A grocery delivery company wants small sidewalk robots to take orders from its shops to people's doors. They'll run the fleet themselves and pay for every repair, so whatever gets knocked about must come off at the depot with hand tools. We'd build 100 a year. Shop staff load from above, it drives itself at 5 km/h with a remote operator looking in, and it unlocks and opens its own lid for the customer. It carries 20 kg and at least 40 litres, and a 300 mm wine bottle should stand up inside. Loading edge no higher than 850 mm.

It parks in a 900 x 700 mm bay and has to turn on the spot. Expect 15% slopes, 30 mm lips at dropped kerbs, and now and then a proper kerb hit at full speed that mustn't write it off. Aim for 40 kg empty. Drivers need to see a light at least 1 m up. Electrics to IP54. Their chargers are for 25.6 V packs; reckon on 80 W average and 5.5 hours a charge. Any passer-by must be able to stop it, and then it has to hold on the slope, but our people must be able to push a dead one away. The lid stays shut against a 500 N pull, and there's no gap over 8 mm along its hinge at any angle, because children will poke at it.

On money, I want to build it for about €6,000, with no more than €20,000 of tooling in total. We're a sheet-metal and machining shop with two fitters for final assembly and no moulding presses, so keep that in mind.

The designer's answer:

**What the pavement asks**

I estimate 46.0 kg empty, so 66.0 kg loaded: 647 N, or 162 N a wheel.

- Slope of 15%: 647 N × 0.148 × 0.105 m = 10 N m over all wheels.
- Lip of 30 mm under a 210 mm tyre: 162 N × 73.5 mm = 11.9 N m at one wheel.
- Kerb hit: I allow 4 kN at one tyre, six times the loaded weight, upward or fore and aft. This is an assumption to be tested.

**1. Turn by skidding**

Steered wheels would scrub less, but need four steering drives and room to swing. Fixed wheels, driven at different speeds each side, turn on the spot with nothing extra to repair. The price is torque: with friction of 0.6, a wheel needs 0.6 × 162 × 228/277 × 0.105 = 8.4 N m. Rough concrete at 0.9 asks 12.6 N m. Tyres will wear faster.

**2. Put the motor in the wheel**

Geared motors in the chassis would need jointed shafts to sprung wheels. A direct-drive hub motor needs neither shaft nor reducer. It gives 8 N m rated and 16 N m peak, so turning on dry paving slightly exceeds its continuous rating and must stay brief. At 150 rpm the tyre runs at 5.9 km/h.

The wheel is held from one side. Its two 6003 bearings sit 24 and 18.5 mm either side of the tyre's middle, so a kerb hit in that middle puts 4 × 18.5/42.5 = 1.7 kN on the inner one and 2.3 kN on the outer; their static rating is about 3.2 kN. At the tread's outer edge, 19 mm further out, the outer one would take 4 × 43/42.5 = 4.0 kN, and at its inner edge the inner one 4 × 37.5/42.5 = 3.5 kN, so both must be larger bearings. The fixed 17 mm axle sees at least 4000 × 52/468 = 444 N/mm² before its keyway counts. That rules out aluminium; it is 42CrMo4, hardened to bear about 900.

Each wheel has a spring-applied 5 N m brake: 20 N m in all against the slope's 10. A tommy bar releases each one, and a switch stops the robot driving with a brake left off.

**3. Keep four wheels on the ground**

Rigid axles would lift a wheel on every lip, and skid steering needs all four. A rocker each side would keep contact but has no damping. I use two parallel 100 mm arms and a coil-over damper at each corner, with 41 mm of wheel travel. The payload lowers the body by 49 N × 2.33² / 18 N/mm = 15 mm, of 29 mm available upward.

At full bump the wheel rises 99.8 mm per radian of arm and the damper shortens 46.3, so 4 kN becomes 8.6 kN in the damper. A milled 6061 tower carries it. All eight arms are one part.

**4. A narrow spine with the battery low**

A frame as wide as the body would take the arms' room. A bent 3 mm channel, 140 mm wide, leaves that room and houses packs, drives and relays. The packs hang in a tray that drops after six screws.

Two 60 × 40 × 5 mm tubes, set on edge, cross under the spine. Their alloy bears 276 N/mm², but only about 110 beside a weld. A 40 mm square tube with the same wall would bend in a kerb hit with 4 kN × 207 mm / 6,750 mm³ = 123 N/mm², and could yield there. The taller one has 9,840 mm³ even in its weaker direction, fore and aft, and sees 84 N/mm². The 30% in hand covers the twist of a hit from the front. It may not cover the guess in the 4 kN: a square hit at 5 km/h brings 64 J, and each front tyre must give 16 mm of its 24 to stay within that. Gussets spread the beams' twist along the spine's walls.

**5. Metal carries the load, plastic takes the scratches**

A moulded load-bearing shell would need a tool beyond the €20,000. So two bulkheads, two braced rails and a deck, all 1.5 mm 5052, carry the lid and the skin and hold the cargo against sway. The white shell is 3 mm ASA sheet, bent hot. The black end frames are vacuum-formed.

The polyethylene tub is about 360 × 372 mm inside and 343 deep: 45 litres. Its rim lies on the deck and its floor on a stand, with the electronics below. The roof ends at 742 mm.

**6. A lid that shuts on groceries, not fingers**

An outside hinge would be simplest, but offers a place to pry and pinch. I hang the lid on two goosenecks from a shaft under the front roof. A curved guard and a sponge wedge fill the hinge slot as it swings.

A 200 N actuator works on a lever of 36.7 mm at worst, fully open: 7.3 N m against an estimated 3.4. Near closing its force is limited to about 50 N, yet a finger 50 mm from the hinge could still feel (50 × 0.05 + 3.4)/0.05 ≈ 120 N. At the free edge, 480 mm out, it is about 12 N. A worm-driven latch draws the lid onto its gasket and holds 1000 N.

**7. One press, two effects**

Two 12.8 V, 18 Ah packs in series give 25.6 V and 460 Wh. A button on the spine's nose sits 212 mm up and about 70 mm back under the body, and can't be reached from behind. So each end module has one too, 667 mm up, in the same circuit. Any of the three drops the contactor and the brake relay together, so power goes and the wheels lock, while the computer stays on. Cameras, range sensors and lamps sit in the two end modules, with one more camera on each side. A whip aerial carries a marker lamp at about 1.17 m.

**8. Drain the body, seal the units**

Sealing the whole body would fail at the first worn gasket. Rain past the lid's edge lands in the deck's gutter and leaves through pipes. Most electrical units are sealed themselves, and the controller board sits under a gasketed cover.

**Making 100 a year**

- Chassis and inner frame: laser-cut, bent 5052, with sawn 6061 cross beams; corners need bend radii, and clinch nuts replace loose ones.
- Towers, arms, uprights: milled 6061, with pivots reamed in line.
- Hub parts: turned, with bearing and rotor seats cut in one chucking.
- Lid skin, end frames, wheel discs, board cover: vacuum-formed with draft over simple plugs.
- Tub: one rotational mould, the largest tool, from an outside moulder.
- Bought: motor parts, brakes, dampers, actuator, latch, packs, drives, computer, sensors.

**Assembly for two fitters**

1. Weld beams and gussets to the spine, and towers to the beams; ream; coat; fit sockets and drives.
2. Build motor wheels on the bench; hang arms, wheels and dampers.
3. Screw on the battery tray; leave slack in its leads so that it can be let down.
4. Add floor, electronics, stand, bulkheads, rails, actuator, deck and hinge.
5. Lower the shell; fit sills and the bench-built end modules.
6. Drop in the tub, then bolt on the lid.

The motors' cables run out through the hollow axles, between the arms, to keyed plugs on the spine. A complete wheel comes off with three pivot bolts and two plugs. The body lifts off after four M8 bolts, once its cables are unplugged. The shell is the slow repair: lid, tub and both end modules come off first.

**Check against the brief**

- 5 km/h: met, 5.9.
- Driving itself, with a remote operator: computer, cameras and 4G router are fitted; software and radio link to be tested.
- Opening its own lid: met, 7.3 N m against 3.4.
- 20 kg: suspension travel met; tub, stand and deck to be tested under load.
- 40 litres and 300 mm bottle: met, 45 litres and 339 mm above the floor's ribs.
- Loading edge 850 mm: met, 742.
- Bay 900 × 700 mm: met, 785 × 618 with the arms level.
- Turning on the spot: met within peak torque; motor heat to be tested.
- 15% slope, driving and holding: met, 32 N m rated and 20 N m braked against 10.
- 30 mm lip: torque met, 11.9 of 16 N m; grip to be tested.
- Kerb hit: to be tested, with larger bearings; the welds at beams and towers and the open spine's twist are the weak spots, to be worked out first with the tyre's stiffness, so 4 kN is a rare blow, not a working load.
- 40 kg empty: missed, estimated 46.0 before the changes asked for in this text; the four motor wheels with uprights are 16.7 of it. I see no cheap way to save 6 kg: will the company accept the weight?
- Light at 1 m: met, 1.17 m.
- IP54: to be tested; most units are rated for it, the marker lamps and the whip aerial at IP67, but the body only drains.
- 25.6 V: met.
- 5.5 hours at 80 W: missed over the packs' life; 460/80 = 5.75 holds for new packs emptied fully, but aged to 80% they give 4.6. Packs of at least 22 Ah are needed, to be tested in frost. Rolling without a pause at an estimated 107 W gives 4.3 hours.
- Stopping by hand: met; a button 667 mm up on each end module can be reached from in front, from behind and round the corner from either side.
- Pushing when dead: met by the brake releases; on a 15% slope one must then hold 647 × 0.148 = 96 N.
- 500 N on the lid: latch met at 1000 N; the striker, the deck and the lid's bonded bars to be tested.
- 8 mm hinge gap: missed at the lid's corners; about 3 to 4 mm along the guard and an estimated 7 at its ends, but over 10 mm beyond them with the lid open. Bent round the corners, the guard would strike the deck. So lid and opening must be square-cornered at that end, with the roof's edge built up level, and the guard must run straight on to the lid's sides; the slot is then to be checked at every angle. The 120 N pinch near the hinge remains a weakness: a pressure-sensing edge under the lid, round that end, must stop the lid and reopen it at a light touch, and be ignored only over the last few millimetres, where the gasket presses on it.
- Depot repair with hand tools: met for wheels, dampers, battery, sills (four screws each) and, once the tub is out, end modules; slow for the shell. Missed for the wheel discs, the outermost parts: they are glued on, and need screws or clips.
- €6,000 and €20,000: not costed, nor are the two fitters' hours for 100 a year counted; both are due before release. Bent sheet, hot-bent ASA, simple plugs and repeated parts serve both.

The model below doesn't have the closed hinge corners, the sensing edge, the larger bearings and packs or the removable wheel discs yet. Nobody should build from it until it has them all.

design.py (build123d, millimetres) builds the pieces and their assembly, and ends with product, the parts list, where each made piece names the folder of its shop programs. Its other words: bodies: what moves as one, the first standing still; joins: how the copies of a body hold; joints: a tree, each at 0 in the pose drawn; stops: copies that meet at the end of a range; loops: pins that close a linkage; rolls: how it runs on the floor; springs: their two ends; cables: drawn only; order: each copy with the way it comes from, and how far; show: about six seconds of the product at work; along: threaded on before the wire is fixed; tube: a soft hose that may be pinched shut; carries: the load of its use; yearly: how many are made in a year; spec: the ratings, loads, sizes and flows of such a product; drives: what moves each axis; tools: tool points with their payload. Part 1 of 4:

FILE: design.py
"""Sidewalk delivery robot: a cargo box with a powered lid, on four sprung hub-motor wheels. The front is toward -y."""

import functools
import math

from build123d import *


# Running gear
TYRE_D, TYRE_W, WHEELBASE = 210, 50, 456
AXLE_Z = TYRE_D / 2
PIVOT_D, PIN_D, PIVOT_X = 8, 7.95, 115
BUSH_D, BUSH_L, BUSH_FLANGE_D, BUSH_FLANGE = 10, 9.5, 15, 1  # ISO 3547, steel-backed: a kerb presses it with 125 N/mm2 of the 250 that it bears
ARM_L, ARM_T, ARM_ROOT_T, ARM_GAP, ARM_SLOPE, DROOP, BUMP = 100, 16, 18, 42, 13, 7, 17
ARM_DEPTH, ARM_TAPER, ARM_FORK_R = 24, 20, 7
ARM_WEB = (53, 31)  # how deep the outer and the inner fork reach
END_PLAY, LEAD_IN = 0.2, 0.5  # the play is a side, between milled faces
TOWER_X, TOWER_W, TOWER_DEPTH, TOWER_Z, TOWER_R = 97, 70, 29, (98, 232), 8
TOWER_COLUMN_W, TOWER_CHEEK, TOWER_TAPER_Z, TOWER_CORNER_R, TOWER_NECK_R = 30, 6.5, (166, 200), 4, 12  # each prong of an arm stands between the column and a cheek
TOWER_BACK, TOWER_RIB_Z, TOWER_POCKET_R = 8, (123.5, 134), 4.5
TOWER_POCKET_W, TOWER_POCKET_FLOOR, TOWER_TIE_Z, TOWER_HEAD_Z, TOWER_EYE_FLOOR = 18, 5, (167, 175), 211, 11
TOWER_HOLE_D, TOWER_HOLE_Z = 6, 120  # vents and drains the welded beam, at the height of its floor
ARM_W, ARM_BOLT = TOWER_W - 2 * (TOWER_CHEEK + BUSH_FLANGE + END_PLAY), 55
UPRIGHT_T, UPRIGHT_W, UPRIGHT_Z, UPRIGHT_FLANGE = 26, 30, (-27, 56), 4
UPRIGHT_PIVOTS = (-17.5, -17.5 + ARM_GAP)
UPRIGHT_EYE, UPRIGHT_SLOT_Z = (-4, 47), 39.5
ARM_FORK = UPRIGHT_W + 2 * (BUSH_FLANGE + END_PLAY)
UPRIGHT_X = PIVOT_X + ARM_L * math.cos(math.radians(ARM_SLOPE))
PIVOT_ZS = [AXLE_Z + z + ARM_L * math.sin(math.radians(ARM_SLOPE)) for z in UPRIGHT_PIVOTS]
DAMPER_TOP, DAMPER_D, EYE_D, EYE_W = (118, 222), 18, 14, 10
DAMPER_END, COLLAR_D, COLLAR_H, COLLAR_AT, DAMPER_NECK = 70, 28, 8, 23, 16
SPRING_D, SPRING_WIRE, SPRING_COILS, SPRING_FITTED, SPRING_FREE = 26.5, 3.5, 7, 60, 69

# Hub motor, along its axle from the tyre's middle plane outward
RIM_D, RIM_HALF, RIM_BEAD_D, RIM_FLANGE_D, RIM_FLANGE, TYRE_STRETCH = 162, 19, 166, 168, 3, 4
RIM_GROOVE_D, RIM_GROOVES = 152, [(-3, 5), (8, 16)]  # they lighten the rim where the rotor's ring backs it
HUB_FACE, HUB_FACE_D, HUB_NOSE, HUB_NOSE_D, HUB_WALL = 24.5, 144, 27.5, 66, 3
BOSS_D, BOSS_END, BOSS_HEX, BOSS_HEX_L, COVER_SPIGOT, COVER_ROOM_D = 45, -37, 38, 5, 5.5, 138
COVER_SCREWS, COVER_PCD = 6, 154
ORING_ROOT_D, ORING_CORD, ORING_GROOVE = 143.6, 1.5, 2  # for a ring of 143 x 1.5
BEARING_BORE, BEARING_D, BEARING_W, BEARING_ATS = 17, 35, 10, (-29, 13.5)  # 6003
SEAL_D, SEAL_W, SLEEVE_D = 28, 4, 22
ROTOR_D, ROTOR_HALF, ROTOR_BACK, MAGNET_T, MAGNET_W, POLES = 146, 13, 3.5, 2.5, 12, 30
STATOR_D, STATOR_BORE, STATOR_HALF, SLOTS, SLOT_RS, TOOTH_W = 133, 90, 12, 27, (49.5, 63.5), 6
HALL_ANGLE, HALL_PITCH = -60, 3 * 360 / SLOTS  # in the mouth of every third slot, 120 electrical degrees apart
CARRIER_SEAT_D, CARRIER_WEB, CARRIER_ROOM_D, CARRIER_FLANGE_D, CARRIER_FLANGE = 20, 0, 84, 94, 2
CARRIER_HOLES, CARRIER_HOLE_D, CARRIER_PCD = 6, 24, 57
AXLE_COLLAR_D, AXLE_BORE, AXLE_BORE_END, AXLE_SEAT, AXLE_TIP = 22, 7, -10, -52, -94  # hardened to 34 HRC: a kerb bends it with 530 N/mm2 of 900
AXLE_THREAD, AXLE_PITCH, AXLE_RELIEF, AXLE_RELIEF_D = 16, 1.5, (-77.5, -74.5), 13.7
AXLE_WINDOW, AXLE_WINDOW_W = (-16, -5), 6
KEY_W, KEY_DEPTH, KEYS = 4, 2.5, {"Axle key": (18, -64, BEARING_BORE), "Stator key": (10, 6, CARRIER_SEAT_D)}  # DIN 6885: length, middle, shaft
KEYWAY_RISE, PRESS, BOND_PLAY = 1.8, 0.04, 0.04
BRAKE_D, BRAKE_SCREW_Y, BRAKE_DISC, BRAKE_GAP, BRAKE_SEAL_D = 64, 24, (56, 3.5), 0.2, 52
LEVER_RING, LEVER_Z, LEVER_R, LEVER_ANGLE, LEVER_SWING, LEVER_LUG, LEVER_PIN_D = (58, 6), -45, 38, 60, 40, 20, 4  # the brake's release, turned with a tommy bar
DISC_SHEET, DISC_T, BOND = 1.5, 1.4, 0.1
DISC_PROFILE = [(75, 22.3, 0), (74.5, 26, 2.5), (39, 26, 2.5), (36, 29, 2.5), (0, 29, 0)]  # radius, height, rounding
WHEEL_X = UPRIGHT_X + UPRIGHT_T / 2 - AXLE_SEAT

# Chassis
SPINE_W, SPINE_L, SPINE_Z, SPINE_T, SPINE_FLANGE_X, NOSE_RECESS = 140, 614, 175, 3, 103, 2
SPINE_BREAK = 0.3  # on the cut edges that a hand meets
BUTTON_Z, PANEL_HOLE_D = 212, 22.3
BEAM, BEAM_H, BEAM_WALL = 40, 60, 5
GUSSET_LS, GUSSET_H, GUSSET_TIP = {"Long gusset": 45, "Short gusset": 17}, 33, 4  # they spread a beam's twist along the spine's walls; the short one clears the tray
SOCKETS, SOCKET_Z, SOCKET_HEAD, SOCKET_STEM, PLUG_L = {"Motor": (268, 16, 10), "Brake": (289, 12, 8)}, 197, 8, 18, 30  # by each wheel: y, the socket's thread, the plug's
BODY_BOLT_X, BULKHEAD_SCREW_Y = 90, 254
BODY_BOLTS = [(x, y) for x in (-BODY_BOLT_X, BODY_BOLT_X) for y in (-BULKHEAD_SCREW_Y, BULKHEAD_SCREW_Y)]
TRAY_Y, TRAY_L, TRAY_Z, TRAY_TOP, TRAY_SCREW_Z, TRAY_SCREW_YS = -12, 348, 130, 200, 191, (-150, 0, 150)
KEY_SWITCH_Z, KEY_SWITCH_D, KEY_SWITCH_FLATS = 153, 19, 16
PACK, PACK_Y, PACK_POLE = (98, 151, 95), 90.5, (30, 62)  # the case of a 12 V 12 Ah lead block
STRAP_W, STRAP_X, STRAP_SCREW_X, STRAP_TAB, PAD, PAD_SET = 30, 67, 60.5, 14, (90, 30, 3), 2
WELL, WELL_R = (114, 340), 8  # the packs' opening in the spine
UNIT_Y, UNIT_Z, UNIT_PITCH = 195, 268, 100  # drives, contactor and relay on the spine's walls, ahead of the fuse block
DRIVE, CONTACTOR, RELAY = (120, 76, 30), (112, 56, 38), (112, 56, 26)
POWER_SOCKET, POWER_PLUG = (-DRIVE[0] / 3, 20), (16, 5, 20, 34)  # its place on the drive; the plug's thread and depth, its body's diameter and length
FUSE_BLOCK, FUSE_LID, FUSE_Z, FUSE_PITCH = (64, 60, 40), (56, 32, 12), 268, 48  # its lid opens outside, in the tail

# Body
BODY_W, BODY_Z, ROOF_Z, BODY_R, SHELL_T = 516, 306, 742, 80, 3
BODY_MID = (BODY_Z + ROOF_Z) / 2
SHOULDER = (BODY_W / 2 - BODY_R, ROOF_Z - BODY_R)  # centre of the roof's curve
SHELL_Z, SHELL_CORNER_R, SHELL_LAP = 365, 35, 8
SILL_X, SILL_Y, SILL_ANGLE = 150, 305, 17
SILL_SCREWS = [(163, y) for y in (-285, -95, 95, 285)]
BONDED_BOSS, TAB, TAB_SCREW_Y, TAB_ZS = (32, 2, 12, 10), (26, 24), 256, (425, 565)  # the shell's bosses are screwed to tabs of the bulkheads
OPENING_X, OPENING_Y, OPENING_R = 226, 235, 24
VENTS, VENT_Y, VENT_PITCH, VENT, VENT_ANGLE = 7, 280, 8, (20, 3), 49
SIDE_CAMERA, CAMERA_STEM, PUCK_AT, PUCK = (30, 652), 22, (105, 280), (52, 10)
PUCK_HUMP, PUCK_HUMP_AT = (20, 17), (14, 4)
MOUNT_AT, MOUNT, MOUNT_SCREW_Y, MOUNT_BORE, WHIP_X, WHIP_LEAN, WHIP_L = (-295, 635), (26, 40, 44), 13, 10, 15, 2, 525
SHEET, THIN, PAN_T, FIT_GAP = 2, 1.5, 1.2, 0.5  # the inner frame
FLOOR_Z, PAN_L, PAN_TOP, TRUNK_D, TRUNK_RIM = BODY_Z + SHELL_T, 716, 400, 34, 10
DRAINS, DRAIN_D = [(x, y) for x in (-115, 115) for y in (-320, -95, 95, 320)], 6
RELEASE_Y = 328  # a lock under the tail pulls the latch's release cord
BULKHEAD_Y, BULKHEAD_R, BULKHEAD_FOOT, BULKHEAD_SCREW_XS = 240, 70, (330, 24), (-135, 0, 135)
BULKHEAD_SHOULDER, BULKHEAD_NECK_R, BULKHEAD_TOP = (163, 636), 16, 728  # the hinge and the actuator pass over the shoulder
BULKHEAD_WINDOWS, WINDOW_R = {496: (390, 140), 560: (300, 124), 686: (160, 50)}, 20  # by their heights
BULKHEAD_SLOT, BULKHEAD_SLOT_Z = (200, 36), 352  # way for the cables
BULKHEAD_HOLE_D, BULKHEAD_HOLE_AT = 56, (160, 362)  # two lightening holes
DECK_Z, DECK_X, DECK_SIDE_Z, DECK_GAP, DECK_SCREW_X, DECK_SCREW_Z = 704, 232, 713, 3, 100, 719
COAMING, COAMING_R, COAMING_H, GASKET_D, SEAL_GRIP, SEAL_SLOT, SEAL_SQUEEZE = (418, 434), 20, 11, 12, 5, 0.7, 1
PIPES, PIPE_D = [(x, y) for x in (-140, 140) for y in (-227, 204, 227)], 8  # through the floor, from the gutter and from the strip inside the coaming
HOSE_X, HOSE_Y, HOSE_D, HOSE_BORE, HOSE_KNEE_ZS, HOSE_R, SPIGOT_L = -118, 221, 11, 8, (615, 500), 40, 14  # the latch's drain
RAIL_X, RAIL_Z, RAIL_FLANGE, RAIL_TOP_Y, RAIL_END_Z = 200.5, 372, 27, 195, 630
RAIL_SCREW_X, RAIL_TOP_SCREW_YS, RAIL_END_SCREW_ZS = 220, (-170, 0, 170), (390, 500, 615)
RAIL_KNEE_Z, RAIL_FOOT_X, RAIL_FOOT_Y, RAIL_FOOT_W, RAIL_FOOT_SCREW_X, RAIL_FOOT_PITCH = 365, 126, 165, 60, 135, 40
BRACE_FOOT, BRACE_TOP, BRACE_W = (215, 392), 612, 36  # the rail's two diagonals: y and z of the foot, z of the top, width along y
RAIL_WINDOW, RAIL_WINDOWS = (90, 50), [(-135, 660), (135, 660)]
TUB, TUB_Y, TUB_R, TUB_T, TUB_LIP, TUB_PLAY = (376, 388), -7, 55, 3, 9, 2
TUB_PROFILE = [(-25, -16, 0), (-25, 0, 7), (0, 0, 2), (3, 175, 6), (7, 181, 6), (10, 346, 25), (40, 346, 0)]  # inset, depth, rounding
TUB_RIBS, TUB_RIB, TUB_RIB_PITCH = 3, (16, 324, 4), 90
TUB_SEAL, TUB_SEAL_R, TUB_SEAL_T, WIPER = (405, 407), 14, 3, (10, 8)
HANDLE, HANDLE_DEPTH = (96, 30, 10), 50  # in the tub: pitch, height, thickness
TUB_SCREW_PITCH, TUB_SCREW_Z, TUB_POST, TUB_SLANT = 150, 644, (7.1, 15), 0.15  # the tub is screwed to standoffs in the rails; its draft lifts a head by the slant
TUB_SCREW_YS = [TUB_Y + side * TUB_SCREW_PITCH / 2 for side in (-1, 1)]
STAND_W, STAND_YS, STAND_FOOT, STAND_ARCH, STAND_SCREW_X, STAND_WINDOW = 172, (-30, 42), 16, (112, 37), 62, (120, 36)  # it props the tub's floor on the spine
ELECTRONICS = {"Computer": ((0, 125), (110, 130, 38)), "Router": ((125, 0), (70, 100, 26)), "Converter": ((-125, 0), (70, 74, 30))}  # place and size
EAR = 7  # from such a box to its screws
BOARD, BOARD_T, BOARD_Y, BOARD_LIFT = (120, 90), 1.6, -125, 8
BOARD_SCREWS = [(x, y) for x in (-55, 55) for y in (-40, 40)]
HOOD, HOOD_R, HOOD_FLANGE, HOOD_SHEET, HOOD_T = (146, 124), 20, (162, 152), 3, 2  # the cover over the board
HOOD_PROFILE = [(0, 0, 0), (3, 41, 6), (14, 41, 0)]  # inset, height, rounding
HOOD_SCREWS, HOOD_POST, HOOD_SEAL_T = [(x, y) for x in (-56, 56) for y in (-69, 69)], (7.1, 5), 6
HOOD_MOUTH, HOOD_MOUTH_R, ENTRY_Y, ENTRY_W, LEAD_Z = (92, 54), 6, 58, 22, 31  # width and inner edge of the two mouths; the foam blocks that fill them
PLUG_XS, PLUG_Y = (-36, -12, 12, 36), 37
PLUGS = {name: (x, y) for y, row in ((PLUG_Y, ("supply", "chassis", "drives", "computer")), (-PLUG_Y, ("front", "rear", "lid", "latch"))) for name, x in zip(row, PLUG_XS)}

# End modules, in the plane of the frame's rim
FRAME, FRAME_R, FRAME_Y, LEAN, FRAME_SHEET, FRAME_T = (524, 445), 84, 338, 3, 3, 2.4
FRAME_PROFILE = [(0, 0, 0), (2, 23, 7), (19, 44, 6), (27, 44, 3.5), (30, 40.5, 3.5), (38, 40.5, 3.5), (41, 37.5, 3.5), (49, 37.5, 3.5), (52, 34.7, 3.5), (70, 34.7, 0)]  # inset, height, rounding; the steps are rounded for forming
FIELD = FRAME_PROFILE[-1][1]
PANEL, PANEL_Y, PANEL_R, PANEL_T = (390, 239), 38.5, 12, 2
BAND, BAND_Y = (406, 30), -117
LAMPS, LAMP_D, FACE_CAMERA, CAMERA_HOLE_D = [(-167, 131), (167, 131)], 41, (0, 143), 16.3
FACE_BUTTON = (85, 141)  # a stop button within a passer-by's reach
SONARS, SONAR_HOLE_D = [(x, BAND_Y) for x in (-184, -156, 156, 184)], 12.3
DEPTH_CAMERA, DEPTH_SCREWS, DEPTH_WINDOW = (90, 25, 25), [(-22.5, -6), (22.5, -6)], (84, 20)
LENS_XS, LENS_D, LENS_L = (-28, 0, 28), 12, 8
FIELD_WINDOW = (300, 170)  # behind the face panel
RIM_SEAL_W, RIM_SEAL_T, PAN_SEAL_T, RIM_SEAL_JOINT = 6, 2, 6, -146  # foam tape inside the rim: thin on the shell, thick on the floor pan below it
FRAME_BOSSES = [(x, y) for x in (-180, 180) for y in (-80, 88)]
AMBER, AMBER_YS, AMBER_HOLE_D = (20, 110, 9), (-61, 52), 6
HOLDER_W, HOLDER_TOP, HOLDER_FOOT, HOLDER_SCREW_XS, HOLDER_NECK = 400, 112, 24, (185, 120), (160, 30)  # the upper foot is narrow, to pass between the hinge posts
HOLDER_WINDOW, HOLDER_TOP_WINDOW, HOLDER_LOW_WINDOW, HOLDER_LOW_WINDOW_X, HOLDER_WINDOW_Z = (330, 184), (250, 84), (84, 84), 126, -36
HOLDER_SLOT, HOLDER_SLOT_Z = (120, 26), -72
HOLDER_BOTTOM = BAND_Y + DEPTH_CAMERA[1] / 2
HUB_BOX, HUB_BOX_Z, HUB_SCREW_X = (80, 24, 44), -25, 30

# Lid
LID, LID_R, LID_OPEN, LID_MOST, LID_SHEET, LID_SKIN_T = (444, 456), 20, 77, 95, 2, 1.8
LID_CORE, LID_CORE_R, LID_CORE_T, LID_PLATE, LID_PLATE_R = (434, 446), 15, 12, (440, 452), 18  # both skins are of one plastic, so that heat and frost leave the lid flat
LID_T = LID_SKIN_T + LID_CORE_T + LID_SHEET
LID_PROFILE = [(0, 0, 0), (0.8, LID_T, 3.5), (12, LID_T, 0)]  # inset, height, rounding
LID_BAR, LID_BAR_Y, STRIKER_BAR_L = (15, 200), -114, 100
LID_UNDER = ROOF_Z - LID_T
GUARD_L, GUARD_TAB, GUARD_R, GUARD_ANGLE = LID[0] - 2 * LID_R, 10, 22, 53  # it curves round the hinge's axis below the lid's edge
WEDGE, WEDGE_Z = (4, 10), 4.5  # it carries that curve on up the lid's edge, and gives way to a finger on the roof
HINGE = (-252, 728)  # y, z of the cross shaft
NECK_X, NECK_T, NECK_R, NECK_W, NECK_ANGLE, NECK_PLAY = 192, 10, 58, 15, 182, 0.3
NECK_FOOT, NECK_FOOT_T, NECK_SCREW_YS, CROSS_PIN = 116, 12, (78, 108), (3, 14)
POST_W, POST_EAR_D, POST_BACK, POST_DROP, POST_SCREW_ZS = 12, 16, 4, 144, (-110, -136)
POST_NOSE, POST_TOP_SCREW = [(21, -45), (31, -34)], 24  # under the deck, from the hinge's axis
SHAFT_SPACER = 8  # the crank bolt's head passes the post by 2.8 mm with all end float taken up
POST_X = NECK_X - NECK_T / 2 - NECK_PLAY - SHAFT_SPACER - BUSH_FLANGE - POST_W / 2
STOP_PIN, STOP_R, LID_STOP = (8, 30), 41, LID_MOST + 1  # the goosenecks' spokes meet these pins just past the driven range
CRANK_ANGLE, ANCHOR, ROD_EYE_W, CASE_EYE_W = 217, (-20, 655), 9, 19  # the actuator's pins
ANCHOR_BOLT, CRANK_BOLT, SPACER_D, SPACER_BORE = 30, 40, 12, 8.2
SPACER_L = CRANK_BOLT - NECK_T - ROD_EYE_W - 2 * END_PLAY
ACTUATOR_X = NECK_X + NECK_T / 2 + SPACER_L + END_PLAY + ROD_EYE_W / 2
ANCHOR_PLATE, ANCHOR_SCREW_YS, ANCHOR_HEAD_D = (110, 18, 10), (16, 92), 14
STRIKER_Y, STRIKER_W, STRIKER_T, STRIKER_DROP, STRIKER_FOOT, STRIKER_WINDOW, STRIKER_BAR = 203, 28, 3, 42, 21, (12, 14), 6
STRIKER_SCREW_Y, STRIKER_PITCH, STRIKER_SLOT, STRIKER_SLOT_Y = 188.5, 14, (33, 9), 202.5
STRIKER_SCREWS = [(side * STRIKER_PITCH / 2, STRIKER_SCREW_Y) for side in (-1, 1)]
CLAW_AT, CLAW_SWING, CLAW_PLAY, LATCH, LATCH_SCREW_X, LATCH_SCREW_Y = (199.5, 673), 45, 0.4, (60, 38, 44), 24, 204

CLEAR = {3: 3.4, 4: 4.5, 5: 5.5, 8: 9}
CLINCH = {3: (4.2, 6.3, 1.5), 4: (5.4, 7.9, 2), 5: (6.4, 8.7, 2), 8: (10.5, 12.7, 5.5)}  # hole, body, height
PITCH = {3: 0.5, 4: 0.7, 5: 0.8, 6: 1, 8: 1.25, AXLE_THREAD: AXLE_PITCH}
BASED = (Align.CENTER, Align.CENTER, Align.MIN)
HUNG = (Align.CENTER, Align.CENTER, Align.MAX)


def polar(r, angle):
    return r * math.cos(math.radians(angle)), r * math.sin(math.radians(angle))


def facing(point, way, x_dir=None):
    """The place at a point whose z looks along way."""
    return Plane(origin=point, z_dir=way, x_dir=x_dir).location


def damper_line(lift=0):
    """From the damper's upper eye to its lower one, with the arms lifted by so many degrees."""
    x, z = polar(ARM_L, lift - ARM_SLOPE)
    return Vector(PIVOT_X + x + UPRIGHT_EYE[0] - DAMPER_TOP[0], 0, PIVOT_ZS[0] + z - UPRIGHT_PIVOTS[0] + UPRIGHT_EYE[1] - DAMPER_TOP[1])


def actuator_line(opening=LID_OPEN):
    """From the actuator's anchor to its pin on the gooseneck."""
    y, z = polar(NECK_R, CRANK_ANGLE + opening)
    return Vector(0, HINGE[0] + y - ANCHOR[0], HINGE[1] + z - ANCHOR[1])


DAMPER_L, ACTUATOR_L = damper_line().length, actuator_line().length
DAMPER_OUT, DAMPER_IN = damper_line(-DROOP).length - DAMPER_L, DAMPER_L - damper_line(BUMP).length
END_PLACE = Pos(0, -FRAME_Y, BODY_MID) * Rot(90 - LEAN, 0, 0)
ON_BULKHEAD = END_PLACE.inverse() * facing((0, -BULKHEAD_Y, 0), (0, -1, 0), (1, 0, 0))  # the bulkhead's outer face, seen from the end module
HOLDER_FOOT_ZS = [BODY_MID + (y - (FRAME_Y - BULKHEAD_Y) * math.sin(math.radians(LEAN))) / math.cos(math.radians(LEAN)) for y in (HOLDER_BOTTOM + THIN / 2, HOLDER_TOP)]
HOLDER_SCREWS = [(side * x, z + out * (HOLDER_FOOT - 10)) for side in (-1, 1) for x, z, out in zip(HOLDER_SCREW_XS, HOLDER_FOOT_ZS, (-1, 1))]
CHAMFER_MID = [(a + b) / 2 for a, b in zip(FRAME_PROFILE[1], FRAME_PROFILE[2])]
CHAMFER_ANGLE = math.degrees(math.atan2(FRAME_PROFILE[2][1] - FRAME_PROFILE[1][1], FRAME_PROFILE[2][0] - FRAME_PROFILE[1][0]))
AMBERS = [(side * (FRAME[0] / 2 - CHAMFER_MID[0]), y) for side in (-1, 1) for y in AMBER_YS]
BOX_SCREWS = {name: [(x + dx, y + side * (size[1] / 2 + EAR)) for side in (-1, 1) for dx in ((-40, 40) if name == "Computer" else (0,))] for name, ((x, y), size) in ELECTRONICS.items()}


# Sections

def beside(points, radii, gap):
    """The corners and radii of the path that runs gap to the right of a rounded path."""
    points = [Vector(p) for p in points]
    rights = [Vector((b - a).Y, -(b - a).X).normalized() for a, b in zip(points, points[1:])]
    turns = list(zip(rights, rights[1:]))
    corners = [p + (a + b) * (gap / (1 + a.dot(b))) for p, (a, b) in zip(points[1:], turns)]
    return [points[0] + rights[0] * gap, *corners, points[-1] + rights[-1] * gap], [r + gap * math.copysign(1, a.cross(b).Z) for r, (a, b) in zip(radii, turns)]


def bent(plane, points, t, r=None):
    """The section of a sheet t thick, bent along this middle line to the inside radius r."""
    with BuildSketch() as section:
        with BuildLine():
            sides = [beside(points, [(r or t) + t / 2] * (len(points) - 2), gap) for gap in (-t / 2, t / 2)]
            for corners, radii in sides:
                FilletPolyline(*corners, radius=radii)
            for end in (0, -1):
                Line(sides[0][0][end], sides[1][0][end])
        make_face()
    return plane * section.sketch.face()


def skin(profile, wall, base=None):
    """The half section of a wall inside a profile of (radius, height, rounding); with base, of all that this wall covers, down to that height."""
    points = [Vector(r, z) for r, z, _ in profile]
    sides = [beside(points, [p[2] for p in profile[1:-1]], -gap) for gap in ((0, wall) if base is None else (wall,))]
    with BuildSketch() as section:
        with BuildLine():
            for corners, radii in sides:
                way = corners[1] - corners[0]
                corners[0] += way * (((points[0].Y if base is None else base) - corners[0].Y) / way.Y)
                FilletPolyline(*corners, radius=radii)
            first, last = sides[0][0], sides[-1][0]
            if base is None:
                Line(first[0], last[0])
                Line(first[-1], last[-1])
            else:
                Polyline(first[0], (first[-1].X, base), first[-1])
        make_face()
    return Plane.XZ * section.sketch.face()


def dish(profile, size, r, wall, base=None):
    """Such a section, of (inset, height, rounding), run round a rounded rectangle and closed in the middle."""
    inset, top, _ = profile[-1]
    section = skin([(size[0] / 2 - x, z, rounding) for x, z, rounding in profile], wall, base)
    with BuildSketch() as middle:
        RectangleRounded(size[0] - 2 * inset, size[1] - 2 * inset, r - inset)
    with BuildPart() as solid:
        sweep(section, middle.sketch.face().outer_wire())
        extrude(Pos(0, 0, top - wall) * middle.sketch, wall if base is None else base - top + wall)
    return solid.part


def turned(*points):
    """A half section of (diameter, height) corners, to revolve about z."""
    with BuildSketch() as section:
        with BuildLine():
            Polyline(*[(d / 2, z) for d, z in points], close=True)
        make_face()
    return Plane.XZ * section.sketch.face()


def sector(r, start, angle):
    with BuildSketch() as fan:
        with BuildLine():
            arc = CenterArc((0, 0), r, start, angle)
            Polyline(arc @ 1, (0, 0), arc @ 0)
        make_face()
    return fan.sketch


def lock_section(play=0):
    """The double D of a 19 mm cam lock, whose flats take the key's torque."""
    with BuildSketch() as section:
        Circle(KEY_SWITCH_D / 2 + play)
        Rectangle(KEY_SWITCH_FLATS + 2 * play, 2 * KEY_SWITCH_D, mode=Mode.INTERSECT)
    return section.sketch


# Chassis

def make_spine():
    x, top = (SPINE_W - SPINE_T) / 2, FLOOR_Z - SPINE_T / 2
    half = [(x, SPINE_Z + SPINE_T / 2), (x, top), (SPINE_FLANGE_X, top)]
    with BuildPart() as spine:
        extrude(bent(Plane.XZ, [(-x, z) for x, z in half[::-1]] + half, SPINE_T), SPINE_L / 2, both=True)
        with BuildSketch(Plane.XY.offset(SPINE_Z)):
            with Locations((0, TRAY_Y)):
                RectangleRounded(*WELL, WELL_R)
            with Locations(*BODY_BOLTS):
                Circle(CLEAR[8] / 2)
        extrude(amount=FLOOR_Z - SPINE_Z, mode=Mode.SUBTRACT)
        with BuildSketch(Plane.YZ):
            with Locations(*[(TRAY_Y + y, TRAY_SCREW_Z) for y in TRAY_SCREW_YS]):
                Circle(CLINCH[4][0] / 2)
            with Locations((-UNIT_Y, UNIT_Z), (UNIT_Y, UNIT_Z)), GridLocations(UNIT_PITCH, 0, 2, 1):
                Circle(CLEAR[4] / 2)
            for y, d, _ in SOCKETS.values():
                with Locations((-y, SOCKET_Z), (y, SOCKET_Z)):
                    Circle(d / 2 + 0.15)
        extrude(amount=SPINE_W / 2, both=True, mode=Mode.SUBTRACT)
    return spine.part


def make_nose_plate():
    with BuildPart() as plate:
        with BuildSketch() as outline:
            with Locations((0, SPINE_Z + SPINE_T - BUTTON_Z)):
                Rectangle(SPINE_W - 2 * SPINE_T - 0.2, FLOOR_Z - SPINE_Z - SPINE_T - FIT_GAP, align=(Align.CENTER, Align.MIN))
            fillet(outline.vertices(), SPINE_T + 0.5)
            Circle(PANEL_HOLE_D / 2, mode=Mode.SUBTRACT)
        extrude(amount=SPINE_T)
    return plate.part


def make_tail_plate():
    with BuildPart() as plate:
        add(make_nose_plate())
        with BuildSketch():
            with Locations((0, FUSE_Z - BUTTON_Z)):
                RectangleRounded(FUSE_LID[0] + 2 * FIT_GAP, FUSE_LID[1] + 2 * FIT_GAP, 4)
                with GridLocations(0, FUSE_PITCH, 1, 2):
                    Circle(CLEAR[4] / 2)
        extrude(amount=SPINE_T, mode=Mode.SUBTRACT)
    return plate.part


def make_cross_beam():
    with BuildPart() as beam:
        with BuildSketch(Plane.YZ):
            RectangleRounded(BEAM, BEAM_H, BEAM_WALL + 1)
            RectangleRounded(BEAM - 2 * BEAM_WALL, BEAM_H - 2 * BEAM_WALL, 1, mode=Mode.SUBTRACT)
        extrude(amount=TOWER_X, both=True)
    return beam.part


def make_gusset(length):
    """Its corner is cut off to clear the seam between beam and spine."""
    with BuildPart() as gusset:
        with BuildSketch():
            Polygon((GUSSET_TIP, 0), (length, 0), (length, GUSSET_TIP), (GUSSET_TIP, GUSSET_H), (0, GUSSET_H), (0, GUSSET_TIP), align=None)
        extrude(amount=SPINE_T / 2, both=True)
    return gusset.part


TOWER_PINS = [(PIVOT_X - TOWER_X, z) for z in PIVOT_ZS] + [(DAMPER_TOP[0] - TOWER_X, DAMPER_TOP[1])]
TOWER_BELOW, TOWER_ABOVE = TOWER_Z[0] - TOWER_R, TOWER_Z[1] + TOWER_R  # the milled rooms run out past both ends


def tower_pockets():
    """The floor and the plan of each milled room: the prongs' slots, the column's pockets, and the clevis of the damper's eye."""
    def room(y, width, low, high):
        with Locations((y, (low + high) / 2)):
            RectangleRounded(width, high - low, TOWER_POCKET_R)
    inner, outer = TOWER_COLUMN_W / 2, TOWER_W / 2 - TOWER_CHEEK
    with BuildSketch() as slots:
        for side in (-1, 1):
            room(side * (inner + outer) / 2, outer - inner, TOWER_BELOW, TOWER_RIB_Z[0])
            room(side * (inner + outer) / 2, outer - inner, TOWER_RIB_Z[1], TOWER_TAPER_Z[1])
            room(side * 2 * inner, 2 * inner, TOWER_TAPER_Z[0] - TOWER_CORNER_R, TOWER_HEAD_Z)
    with BuildSketch() as pockets:
        for low, high in ((TOWER_BELOW, TOWER_RIB_Z[0]), (TOWER_RIB_Z[1], TOWER_TIE_Z[0]), (TOWER_TIE_Z[1], TOWER_HEAD_Z)):
            room(0, TOWER_POCKET_W, low, high)
    with BuildSketch() as clevis:
        room(0, EYE_W + 2 * END_PLAY, TOWER_TAPER_Z[1], TOWER_ABOVE)
    return [(TOWER_BACK, slots.sketch), (TOWER_POCKET_FLOOR, pockets.sketch), (TOWER_EYE_FLOOR, clevis.sketch)]


def make_tower():
    """A ribbed block, whose column carries the damper's 8.6 kN from a narrow clevis down to the arms' pivots."""
    half = [(TOWER_W / 2, TOWER_Z[0]), (TOWER_W / 2, TOWER_TAPER_Z[0]), (TOWER_COLUMN_W / 2, TOWER_TAPER_Z[1]), (TOWER_COLUMN_W / 2, TOWER_Z[1])]
    pockets = tower_pockets()
    with BuildPart() as tower:
        with BuildSketch(Plane.YZ) as outline:
            Polygon(*half, *[(-y, z) for y, z in half[::-1]], align=None)
            fillet(outline.vertices().group_by(Axis.Y)[2], TOWER_NECK_R)
            fillet(outline.vertices().group_by(Axis.Y)[1], TOWER_CORNER_R)
        extrude(amount=TOWER_DEPTH)
        fillet(tower.edges().filter_by(Axis.Y).group_by(Axis.X)[-1], TOWER_R)
        for floor, plan in pockets:
            extrude(Plane.YZ.offset(floor) * plan, TOWER_DEPTH, mode=Mode.SUBTRACT)
        with BuildSketch(Plane.XZ):
            with Locations(*TOWER_PINS):
                Circle(PIVOT_D / 2)
        extrude(amount=TOWER_W, both=True, mode=Mode.SUBTRACT)
        with Locations(facing((TOWER_POCKET_FLOOR, 0, TOWER_HOLE_Z), (1, 0, 0))):
            Hole(TOWER_HOLE_D / 2, TOWER_POCKET_FLOOR)
    return tower.part


def make_battery_tray():
    x, y, z = (SPINE_W + THIN) / 2, (TRAY_L - THIN) / 2, TRAY_Z + THIN / 2
    lip = SPINE_Z - FIT_GAP
    with BuildPart() as tray:
        extrude(bent(Plane.XZ, [(-x, TRAY_TOP), (-x, z), (x, z), (x, TRAY_TOP)], THIN), TRAY_L / 2 - 2 * THIN - FIT_GAP, both=True)
        extrude(bent(Plane.YZ, [(-y, lip), (-y, z), (y, z), (y, lip)], THIN), SPINE_W / 2 - THIN - FIT_GAP, both=True)
        with BuildSketch(Plane.XY.offset(TRAY_Z)):
            with GridLocations(2 * STRAP_SCREW_X, 2 * PACK_Y, 2, 2):
                Circle(CLEAR[4] / 2)
        extrude(amount=THIN, mode=Mode.SUBTRACT)
        with BuildSketch(Plane.YZ):
            with Locations(*[(y, TRAY_SCREW_Z) for y in TRAY_SCREW_YS]):
                Circle(CLEAR[4] / 2)
        extrude(amount=SPINE_W, both=True, mode=Mode.SUBTRACT)
        extrude(Pos(0, 0, KEY_SWITCH_Z) * (Plane.YZ * lock_section(0.15)), SPINE_W, mode=Mode.SUBTRACT)
    return tray.part


def make_battery_strap():
    x, y, top = (PACK[0] + SHEET) / 2 + FIT_GAP, (PACK[1] + SHEET) / 2 + FIT_GAP, PACK[2] + PAD_SET + SHEET / 2
    half = [(x, top), (x, SHEET / 2), (STRAP_X, SHEET / 2)]
    with BuildPart() as strap:
        extrude(bent(Plane.XZ, [(-x, z) for x, z in half[::-1]] + half, SHEET), STRAP_W / 2, both=True)
        extrude(bent(Plane.YZ, [(-y, top - STRAP_TAB), (-y, top), (y, top), (y, top - STRAP_TAB)], SHEET), STRAP_W / 3, both=True)  # its tabs hold the pack's ends
        with Locations((-STRAP_SCREW_X, 0, SHEET), (STRAP_SCREW_X, 0, SHEET)):
            Hole(CLINCH[4][0] / 2, SHEET)
    return strap.part


# Suspension

def make_wishbone():
    with BuildPart() as arm:
        with BuildSketch(Plane.XZ):
            with Locations((ARM_L / 2, 0)):
                Rectangle(ARM_L - 2 * ARM_TAPER, ARM_DEPTH)
            for x, way, eye in ((0, 1, ARM_ROOT_T), (ARM_L, -1, ARM_T)):
                with Locations((x, 0)):
                    Circle(eye / 2)
                (dx, dz), belly = polar(eye / 2, 90 + math.degrees(math.atan2(ARM_DEPTH - eye, 2 * ARM_TAPER))), x + way * ARM_TAPER
                Polygon(*[(x + way * dx, -dz), (belly, -ARM_DEPTH / 2), (belly, ARM_DEPTH / 2), (x + way * dx, dz)][::way], align=None)
        extrude(amount=ARM_W / 2, both=True)
        for x, d in ((0, BUSH_D), (ARM_L, PIVOT_D)):
            with Locations(*[facing((x, side * ARM_W / 2, 0), (0, side, 0)) for side in (-1, 1)]):
                CounterSinkHole(d / 2, d / 2 + LEAD_IN, ARM_W / 2, 90)
        with BuildSketch():
            for x, depth in zip((ARM_L, 0), ARM_WEB):
                with Locations((x, 0)):
                    RectangleRounded(2 * depth, ARM_FORK, ARM_FORK_R)
        extrude(amount=ARM_DEPTH, both=True, mode=Mode.SUBTRACT)
    return arm.part


def make_upright():
    face = UPRIGHT_T / 2
    with BuildPart() as upright:
        with BuildSketch(Plane.YZ.offset(-face)):
            with Locations((0, sum(UPRIGHT_Z) / 2)):
                RectangleRounded(UPRIGHT_W, UPRIGHT_Z[1] - UPRIGHT_Z[0], 2)
        extrude(amount=UPRIGHT_T)
        with BuildSketch(Plane.YZ.offset(face)) as flange:
            Circle(BRAKE_D / 2)
            with Locations((0, BRAKE_D / 2)):
                Rectangle(UPRIGHT_W, BRAKE_D / 2)
            fillet([v for v in flange.vertices() if 0 < v.Y < BRAKE_D / 2], 7)
        extrude(amount=-UPRIGHT_FLANGE)
        with BuildSketch(Plane.YZ):
            with Locations((0, UPRIGHT_Z[1])):
                SlotCenterToCenter(2 * (UPRIGHT_Z[1] - UPRIGHT_SLOT_Z), EYE_W + 2 * END_PLAY, rotation=90)
            with Locations((-BRAKE_SCREW_Y, 0), (BRAKE_SCREW_Y, 0)):
                Circle(CLEAR[4] / 2)
            Rectangle(KEY_W, BEARING_BORE / 2 + KEYWAY_RISE, align=(Align.CENTER, Align.MIN))  # DIN 6885 keyway
        extrude(amount=face, both=True, mode=Mode.SUBTRACT)
        with Locations(facing((face, 0, 0), (1, 0, 0))):
            CounterSinkHole(BEARING_BORE / 2, BEARING_BORE / 2 + LEAD_IN, UPRIGHT_T, 90)
        for x, z, d in UPRIGHT_PINS:
            with Locations(*[facing((x, side * UPRIGHT_W / 2, z), (0, side, 0)) for side in (-1, 1)]):
                CounterSinkHole(d / 2, d / 2 + LEAD_IN, UPRIGHT_W / 2, 90)
    return upright.part


UPRIGHT_PINS = [(0, z, BUSH_D) for z in UPRIGHT_PIVOTS] + [(*UPRIGHT_EYE, PIVOT_D)]


def make_spacer():
    with BuildPart() as spacer:
        Cylinder(SPACER_D / 2, SPACER_L, align=BASED)
        chamfer(spacer.edges().filter_by(GeomType.CIRCLE).sort_by(Axis.Z)[-1], LEAD_IN)
        Hole(SPACER_BORE / 2)
    return spacer.part


def make_spring():
    with BuildPart() as spring:
        Cylinder(SPRING_D / 2, SPRING_FITTED, align=BASED)
        Hole(SPRING_D / 2 - SPRING_WIRE)
    return spring.part


def make_spring_collar():
    with BuildPart() as collar:
        Cylinder(COLLAR_D / 2, COLLAR_H, align=BASED)
        chamfer(collar.edges().filter_by(GeomType.CIRCLE).sort_by(Axis.Z)[-1], 1)
        Hole(DAMPER_D / 2)  # M18 x 1
    return collar.part


# Hub motor

COLLAR_FROM = BEARING_ATS[0] + BEARING_W
AXLE_END = BEARING_ATS[1] + BEARING_W
SEAT_D, HOUSING_D = BEARING_BORE - 0.01, BEARING_D + BOND_PLAY  # the standing inner rings slide on (g6); the turning outer rings are bonded in


def make_axle():
    with BuildPart() as axle:
        revolve(turned((AXLE_BORE, AXLE_TIP), (AXLE_THREAD - 2, AXLE_TIP), (AXLE_THREAD, AXLE_TIP + 1), (AXLE_THREAD, AXLE_RELIEF[0]), (AXLE_RELIEF_D, AXLE_RELIEF[0]),
                       (AXLE_RELIEF_D, AXLE_RELIEF[1]), (SEAT_D - 2 * LEAD_IN, AXLE_RELIEF[1]), (SEAT_D, AXLE_RELIEF[1] + LEAD_IN),
                       (SEAT_D, COLLAR_FROM), (AXLE_COLLAR_D, COLLAR_FROM), (AXLE_COLLAR_D, CARRIER_WEB), (CARRIER_SEAT_D + PRESS, CARRIER_WEB),
                       (CARRIER_SEAT_D + PRESS, STATOR_HALF - LEAD_IN), (CARRIER_SEAT_D + PRESS - 2 * LEAD_IN, STATOR_HALF), (SEAT_D, STATOR_HALF),
                       (SEAT_D, AXLE_END - LEAD_IN), (SEAT_D - 2 * LEAD_IN, AXLE_END), (0, AXLE_END), (0, AXLE_BORE_END + 0.3 * AXLE_BORE), (AXLE_BORE, AXLE_BORE_END)), Axis.Z)
        for length, middle, shaft in KEYS.values():
            with BuildSketch(Plane.YZ.offset(shaft / 2 - KEY_DEPTH)):
                with Locations((0, middle)):
                    SlotOverall(length, KEY_W, rotation=90)
            extrude(amount=KEY_W, mode=Mode.SUBTRACT)
        with BuildSketch(Plane.YZ):  # the leads come out here
            with Locations((0, sum(AXLE_WINDOW) / 2)):
                SlotOverall(AXLE_WINDOW[1] - AXLE_WINDOW[0], AXLE_WINDOW_W, rotation=90)
        extrude(amount=AXLE_COLLAR_D, mode=Mode.SUBTRACT)
    return axle.part


def make_axle_sleeve():
    with BuildPart() as sleeve:
        Cylinder(SLEEVE_D / 2, BEARING_ATS[0] - AXLE_SEAT, align=BASED)
        chamfer(sleeve.edges().filter_by(GeomType.CIRCLE).sort_by(Axis.Z)[-1], LEAD_IN)
        Hole(BEARING_BORE / 2 + 0.05)
    return sleeve.part


CARRIER_BACK = -STATOR_HALF - CARRIER_FLANGE
CARRIER_WAYS = [polar(CARRIER_PCD / 2, 360 * (k + 0.5) / CARRIER_HOLES) for k in range(CARRIER_HOLES)]


def make_stator_carrier():
    seat = STATOR_BORE - 2 * BOND_PLAY
    with BuildPart() as carrier:
        revolve(turned((CARRIER_ROOM_D, CARRIER_BACK), (CARRIER_FLANGE_D, CARRIER_BACK), (CARRIER_FLANGE_D, -STATOR_HALF), (seat, -STATOR_HALF), (seat, STATOR_HALF - 1), (seat - 2, STATOR_HALF),
                       (CARRIER_SEAT_D, STATOR_HALF), (CARRIER_SEAT_D, CARRIER_WEB + LEAD_IN), (CARRIER_SEAT_D + 2 * LEAD_IN, CARRIER_WEB), (CARRIER_ROOM_D, CARRIER_WEB)), Axis.Z)
        with BuildSketch():
            Rectangle(CARRIER_SEAT_D / 2 + KEYWAY_RISE, KEY_W, align=(Align.MIN, Align.CENTER))  # DIN 6885 keyway
            with Locations(*CARRIER_WAYS):  # the leads pass through two of these, tied to the spoke between them
                Circle(CARRIER_HOLE_D / 2)
        extrude(amount=2 * STATOR_HALF, both=True, mode=Mode.SUBTRACT)
    return carrier.part


HUB_FLOOR = AXLE_END
HUB_POCKET_D, HUB_RELIEF_D = ROTOR_D - 2 * ROTOR_BACK, 28  # the shoulder behind the rotor's ring joins the rim to the side wall
COVER_HOLES = [polar(COVER_PCD / 2, 360 * k / COVER_SCREWS) for k in range(COVER_SCREWS)]


def make_hub_shell():
    flange = RIM_HALF + RIM_FLANGE  # the rim is knurled; the tyre is levered on and off over its low bead, with the motor shut
    with BuildPart() as shell:
        revolve(turned((0, HUB_NOSE), (HUB_NOSE_D, HUB_NOSE), (HUB_NOSE_D + 2 * (HUB_NOSE - HUB_FACE), HUB_FACE), (HUB_FACE_D - 2, HUB_FACE), (HUB_FACE_D, HUB_FACE - 1), (HUB_FACE_D, flange),
                       (RIM_D, flange), (RIM_BEAD_D, RIM_HALF + 1), (RIM_BEAD_D, RIM_HALF), (RIM_D, RIM_HALF), (RIM_D, 1 - RIM_HALF), (RIM_D - 2, -RIM_HALF),
                       (ROTOR_D + 2 * LEAD_IN, -RIM_HALF), (ROTOR_D, LEAD_IN - RIM_HALF), (ROTOR_D, ROTOR_HALF), (BEARING_D + 2 * LEAD_IN, ROTOR_HALF), (HOUSING_D, ROTOR_HALF + LEAD_IN),
                       (HOUSING_D, HUB_FLOOR), (HUB_RELIEF_D, HUB_FLOOR), (HUB_RELIEF_D, HUB_FLOOR + 1), (0, HUB_FLOOR + 1)), Axis.Z)
        for low, high in RIM_GROOVES:
            revolve(turned((RIM_GROOVE_D, low), (RIM_BEAD_D, low), (RIM_BEAD_D, high), (RIM_GROOVE_D, high)), Axis.Z, mode=Mode.SUBTRACT)
        with BuildSketch(Plane.XY.offset(ROTOR_HALF)):  # room for the windings
            Circle(HUB_POCKET_D / 2)
            Circle(BOSS_D / 2, mode=Mode.SUBTRACT)
        extrude(amount=HUB_FACE - HUB_WALL - ROTOR_HALF, mode=Mode.SUBTRACT)
        with Locations(*[facing((x, y, -RIM_HALF), (0, 0, -1)) for x, y in COVER_HOLES]):
            Hole(4 / 2, 13)
    return shell.part


COVER_FACE = -RIM_HALF - RIM_FLANGE
ORING_AT = -RIM_HALF + COVER_SPIGOT / 2


def make_hub_cover():
    spigot, end, neck = ROTOR_D - 0.1, COVER_SPIGOT - RIM_HALF, BOSS_END + BOSS_HEX_L
    with BuildPart() as cover:
        revolve(turned((SEAL_D, BOSS_END), (BOSS_HEX, BOSS_END), (BOSS_D - 2, BOSS_END + 1.5), (BOSS_D - 2, neck), (BOSS_D, neck + 1), (BOSS_D, COVER_FACE), (RIM_FLANGE_D - 2, COVER_FACE),
                       (RIM_FLANGE_D, COVER_FACE + 1), (RIM_FLANGE_D, -RIM_HALF), (spigot, -RIM_HALF), (spigot, end - LEAD_IN), (spigot - 2 * LEAD_IN, end), (COVER_ROOM_D, end), (COVER_ROOM_D, COLLAR_FROM),
                       (BEARING_D + 2 * LEAD_IN, COLLAR_FROM), (HOUSING_D, COLLAR_FROM - LEAD_IN), (HOUSING_D, BEARING_ATS[0]), (SEAL_D, BEARING_ATS[0])), Axis.Z)
        with BuildSketch(Plane.XY.offset(ORING_AT)):
            Circle(ROTOR_D / 2)
            Circle(ORING_ROOT_D / 2, mode=Mode.SUBTRACT)
        extrude(amount=ORING_GROOVE / 2, both=True, mode=Mode.SUBTRACT)
        with BuildSketch(Plane.XY.offset(BOSS_END)):  # the brake's disc floats on this hexagon
            Circle(BOSS_D)
            RegularPolygon(BOSS_HEX / 2, 6, major_radius=False, mode=Mode.SUBTRACT)
        extrude(amount=BOSS_HEX_L, mode=Mode.SUBTRACT)
        with Locations(*COVER_HOLES):
            Hole(CLEAR[4] / 2)
    return cover.part


def make_wheel_disc():
    with BuildPart() as disc:
        revolve(skin(DISC_PROFILE, DISC_T), Axis.Z)
    return disc.part


# Body frame

FLOOR_TOP = FLOOR_Z + PAN_T
INNER_X, INNER_R = BODY_W / 2 - SHELL_T - FIT_GAP, BODY_R - SHELL_T
BULKHEAD_SCREWS = [(x, side * BULKHEAD_SCREW_Y) for side in (-1, 1) for x in BULKHEAD_SCREW_XS]
RAIL_FOOT_SCREWS = [(RAIL_FOOT_SCREW_X, side * RAIL_FOOT_Y + y * RAIL_FOOT_PITCH / 2) for side in (-1, 1) for y in (-1, 1)]
STAND_SCREWS = [(side * STAND_SCREW_X, y + out * (STAND_FOOT - 6)) for side in (-1, 1) for y, out in zip(STAND_YS, (-1, 1))]
TAB_X = BODY_W / 2 - SHELL_T - BOND - BONDED_BOSS[3]


def both_sides(points):
    return [(side * x, y) for side in (-1, 1) for x, y in points]


def make_floor_pan():
    x, z = INNER_X - PAN_T / 2, FLOOR_Z + PAN_T / 2
    with BuildPart() as pan:
        extrude(bent(Plane.XZ, [(-x, PAN_TOP), (-x, z), (x, z), (x, PAN_TOP)], PAN_T, INNER_R - PAN_T), PAN_L / 2, both=True)
        with BuildSketch(Plane.XY.offset(FLOOR_Z)):
            Circle(TRUNK_D / 2)
            with Locations(*BODY_BOLTS, *PIPES):
                Circle(CLEAR[8] / 2)
            with Locations(*DRAINS):
                Circle(DRAIN_D / 2)
            with Locations((0, RELEASE_Y)):
                add(lock_section(0.15))
            with Locations((HOSE_X, HOSE_Y)):
                Circle(HOSE_D / 2 + BOND)
            with Locations(*both_sides(SILL_SCREWS + RAIL_FOOT_SCREWS), *BULKHEAD_SCREWS, *STAND_SCREWS, *[p for points in BOX_SCREWS.values() for p in points]):
                Circle(CLINCH[4][0] / 2)
            with Locations((0, BOARD_Y)), Locations(*HOOD_SCREWS):
                Circle(HOOD_POST[0] / 2)
            with Locations((0, BOARD_Y)), Locations(*BOARD_SCREWS):
                Circle(CLINCH[3][0] / 2)
        extrude(amount=PAN_T, mode=Mode.SUBTRACT)
    return pan.part

def make_bulkhead():
    """The front one, in its place; the rear one is the same, turned round."""
    face, middle, edge = Plane.XZ.offset(BULKHEAD_Y), THIN / 2 - BULKHEAD_Y, TAB_X - 3 * THIN
    foot_top, (neck, shoulder) = FLOOR_TOP + 3 * THIN, BULKHEAD_SHOULDER
    with BuildPart() as bulkhead:
        with BuildSketch(face) as outline:
            half = [(edge, FLOOR_TOP + FIT_GAP), (edge, shoulder), (neck, shoulder), (neck, BULKHEAD_TOP)]
            Polygon(*half, *[(-x, z) for x, z in half[::-1]], align=None)
            fillet(outline.vertices().group_by(Axis.Y)[1].sort_by(Axis.X)[1:3], BULKHEAD_NECK_R)
            fillet([v for v in outline.vertices() if v.Y > BULKHEAD_TOP - 1 or v.Y > BODY_MID and abs(v.X) > edge - 1], 5)
            fillet([v for v in outline.vertices() if v.Y < BODY_MID], BULKHEAD_R)
            with Locations((0, FLOOR_TOP)):
                Rectangle(BULKHEAD_FOOT[0] + 4 * THIN, 2 * (foot_top - FLOOR_TOP), mode=Mode.SUBTRACT)
            for z, size in BULKHEAD_WINDOWS.items():
                with Locations((0, z)):
                    RectangleRounded(*size, WINDOW_R, mode=Mode.SUBTRACT)
            with Locations((0, BULKHEAD_SLOT_Z)):
                SlotOverall(*BULKHEAD_SLOT, mode=Mode.SUBTRACT)
            with Locations(*both_sides([BULKHEAD_HOLE_AT])):
                Circle(BULKHEAD_HOLE_D / 2, mode=Mode.SUBTRACT)
            with Locations(*both_sides([(DECK_SCREW_X, DECK_SCREW_Z), *[(RAIL_SCREW_X, z) for z in RAIL_END_SCREW_ZS], *[(POST_X, HINGE[1] + z) for z in POST_SCREW_ZS]])):
                Circle(CLEAR[4] / 2, mode=Mode.SUBTRACT)
            with Locations(*HOLDER_SCREWS):
                Circle(CLEAR[5] / 2, mode=Mode.SUBTRACT)
        extrude(amount=-THIN)
        foot = [(middle, foot_top), (middle, FLOOR_TOP + THIN / 2), (-BULKHEAD_Y - BULKHEAD_FOOT[1], FLOOR_TOP + THIN / 2)]
        extrude(bent(Plane.YZ, foot, THIN), BULKHEAD_FOOT[0] / 2, both=True)
        for side, z in both_sides([(1, z) for z in TAB_ZS]):
            x = side * (TAB_X - THIN / 2)
            extrude(bent(Plane.XY.offset(z), [(side * edge, middle), (x, middle), (x, -BULKHEAD_Y - TAB[0])], THIN), TAB[1] / 2, both=True)
            with Locations(facing((side * TAB_X, -TAB_SCREW_Y, z), (side, 0, 0))):
                Hole(CLEAR[5] / 2, THIN)  # wide for an M4: the shell grows in the sun
        with Locations(*[(x, -BULKHEAD_SCREW_Y, FLOOR_TOP + THIN) for x in BULKHEAD_SCREW_XS]):
            Hole(CLEAR[4] / 2, THIN)
        with Locations(*[(side * BODY_BOLT_X, -BULKHEAD_SCREW_Y, FLOOR_TOP + THIN) for side in (-1, 1)]):
            Hole(CLINCH[8][0] / 2, THIN)
    return bulkhead.part


BAY_Y = BULKHEAD_Y - THIN
RAIL_TOP = DECK_Z - THIN


def make_side_rail():
    """A braced wall from floor to deck, which carries the load's sway fore and aft."""
    x, y, edge, floor = RAIL_X + THIN / 2, BAY_Y - THIN / 2, RAIL_X + RAIL_FLANGE, FLOOR_TOP + THIN / 2
    (post, low), knee = BRACE_FOOT, [(x, RAIL_Z), (x, RAIL_KNEE_Z), (x - RAIL_KNEE_Z + floor, floor), (RAIL_FOOT_X, floor)]
    with BuildPart() as rail:
        ends = [(edge, -y), (x, -y), (x, y), (edge, y)]
        extrude(bent(Plane.XY.offset(RAIL_Z), ends, THIN), RAIL_END_Z - RAIL_Z, dir=(0, 0, 1))
        extrude(bent(Plane.XZ, [(x, RAIL_Z), (x, RAIL_TOP - THIN / 2), (edge, RAIL_TOP - THIN / 2)], THIN), RAIL_TOP_Y, both=True)
        for side in (-1, 1):
            extrude(bent(Plane.XZ.offset(side * RAIL_FOOT_Y), knee, THIN), RAIL_FOOT_W / 2, both=True)
        with BuildSketch(Plane.YZ.offset(RAIL_X)) as windows:
            Polygon((BRACE_W - post, low), (post - BRACE_W, low), (0, BRACE_TOP), align=None)
            for side in (-1, 1):
                Polygon(*[(side * post, low), (side * post, BRACE_TOP), (side * BRACE_W, BRACE_TOP)][::side], align=None)
            fillet(windows.vertices(), 8)
            with Locations(ANCHOR):
                Circle(ANCHOR_HEAD_D / 2)
                with Locations(*[(y, 0) for y in ANCHOR_SCREW_YS]):
                    Circle(CLEAR[4] / 2)
            with Locations(*[(side * y, TUB_SCREW_Z) for side in (-1, 1) for y in TUB_SCREW_YS]):  # a pair for each side of the robot
                Circle(TUB_POST[0] / 2)
            with Locations(*RAIL_WINDOWS):
                RectangleRounded(*RAIL_WINDOW, WINDOW_R)
        extrude(amount=THIN, mode=Mode.SUBTRACT)
        with Locations(*[(RAIL_SCREW_X, y, RAIL_TOP) for y in RAIL_TOP_SCREW_YS]):
            Hole(CLINCH[4][0] / 2, THIN)
        with Locations(*[facing((RAIL_SCREW_X, side * BAY_Y, z), (0, side, 0)) for side in (-1, 1) for z in RAIL_END_SCREW_ZS]):
            Hole(CLINCH[4][0] / 2, THIN)
        with Locations(*[(x, y, FLOOR_TOP + THIN) for x, y in RAIL_FOOT_SCREWS]):
            Hole(CLEAR[4] / 2, THIN)
    return rail.part


def neck_at(r, z):
    """The y at which a circle about the hinge passes this height."""
    return HINGE[0] + math.sqrt(r ** 2 - (HINGE[1] - z) ** 2)


DECK_END_X = DECK_X - 2 * THIN - FIT_GAP
NECK_SLOT_Y = (neck_at(NECK_R - NECK_W / 2 - 1, RAIL_TOP), HINGE[0] + NECK_FOOT + 1)
DECK_SCREWS = both_sides([(RAIL_SCREW_X, y) for y in RAIL_TOP_SCREW_YS] + [(POST_X, HINGE[0] + POST_TOP_SCREW)])


def under_roof(gap):
    """The body's cross section, this far inside the shell."""
    with BuildSketch() as section:
        with Locations((0, BODY_MID)):
            RectangleRounded(BODY_W - 2 * (SHELL_T + gap), ROOF_Z - BODY_Z - 2 * (SHELL_T + gap), INNER_R - gap)
    return section.sketch


def make_deck():
    """A tray: between its turned-up edges and the coaming runs the gutter. Its corners are welded shut; the beads are left out"""
    x, y, z = DECK_X - THIN / 2, BAY_Y - THIN / 2, DECK_Z - THIN / 2
    with BuildPart() as deck:
        extrude(bent(Plane.YZ, [(-y, ROOF_Z), (-y, z), (y, z), (y, ROOF_Z)], THIN), DECK_END_X, both=True)
        extrude(Plane.XZ * under_roof(DECK_GAP), BULKHEAD_Y, both=True, mode=Mode.INTERSECT)
        extrude(bent(Plane.XZ, [(-x, DECK_SIDE_Z), (-x, z), (x, z), (x, DECK_SIDE_Z)], THIN), BAY_Y - 2 * THIN - FIT_GAP, both=True)
        with BuildSketch(Plane.XY.offset(RAIL_TOP)):
            with Locations((0, TUB_Y)):
                RectangleRounded(TUB[0] + 2 * TUB_PLAY, TUB[1] + 2 * TUB_PLAY, TUB_R + TUB_PLAY)
            with Locations(*both_sides([(NECK_X, sum(NECK_SLOT_Y) / 2)])):
                RectangleRounded(NECK_T + 3, NECK_SLOT_Y[1] - NECK_SLOT_Y[0], 1.5)
            with Locations((0, STRIKER_SLOT_Y)):
                RectangleRounded(*STRIKER_SLOT, 1.5)
            with Locations(*DECK_SCREWS, *both_sides([(LATCH_SCREW_X, LATCH_SCREW_Y)])):
                Circle(CLEAR[4] / 2)
            with Locations(*PIPES):
                Circle(PIPE_D / 2)
        extrude(amount=THIN, mode=Mode.SUBTRACT)
        with Locations(*[facing((x, side * BAY_Y, DECK_SCREW_Z), (0, side, 0)) for side in (-1, 1) for x in (-DECK_SCREW_X, DECK_SCREW_X)]):
            Hole(CLINCH[4][0] / 2, THIN)
    return deck.part


def make_coaming():
    """One half of the upstand that keeps the gutter's water from the cargo."""
    x, y = COAMING[0] / 2, COAMING[1] / 2
    with BuildPart() as coaming:
        extrude(bent(Plane.XY, [(-x, 0), (-x, y), (x, y), (x, 0)], THIN, COAMING_R - THIN / 2), COAMING_H, dir=(0, 0, 1))
    return coaming.part


def make_tub_seal():
    """It lies under the tub's lip, bridges the goosenecks' slots and wipes the goosenecks."""
    with BuildPart() as seal:
        with BuildSketch():
            with Locations((0, TUB_Y)):
                RectangleRounded(*TUB_SEAL, TUB_SEAL_R)
                RectangleRounded(TUB[0] + 2 * TUB_PLAY, TUB[1] + 2 * TUB_PLAY, TUB_R + TUB_PLAY, mode=Mode.SUBTRACT)
            with Locations(*both_sides([(NECK_X, neck_at(NECK_R + NECK_W / 2, DECK_Z))])):
                Rectangle(NECK_T - 0.4, 2 * NECK_W, align=(Align.CENTER, Align.MAX), mode=Mode.SUBTRACT)
        extrude(amount=TUB_SEAL_T)
    return seal.part


def tub_lip():
    with BuildSketch() as lip:
        RectangleRounded(TUB[0] + 2 * TUB_LIP, TUB[1] + 2 * TUB_LIP, TUB_R + TUB_LIP)
    return lip.sketch
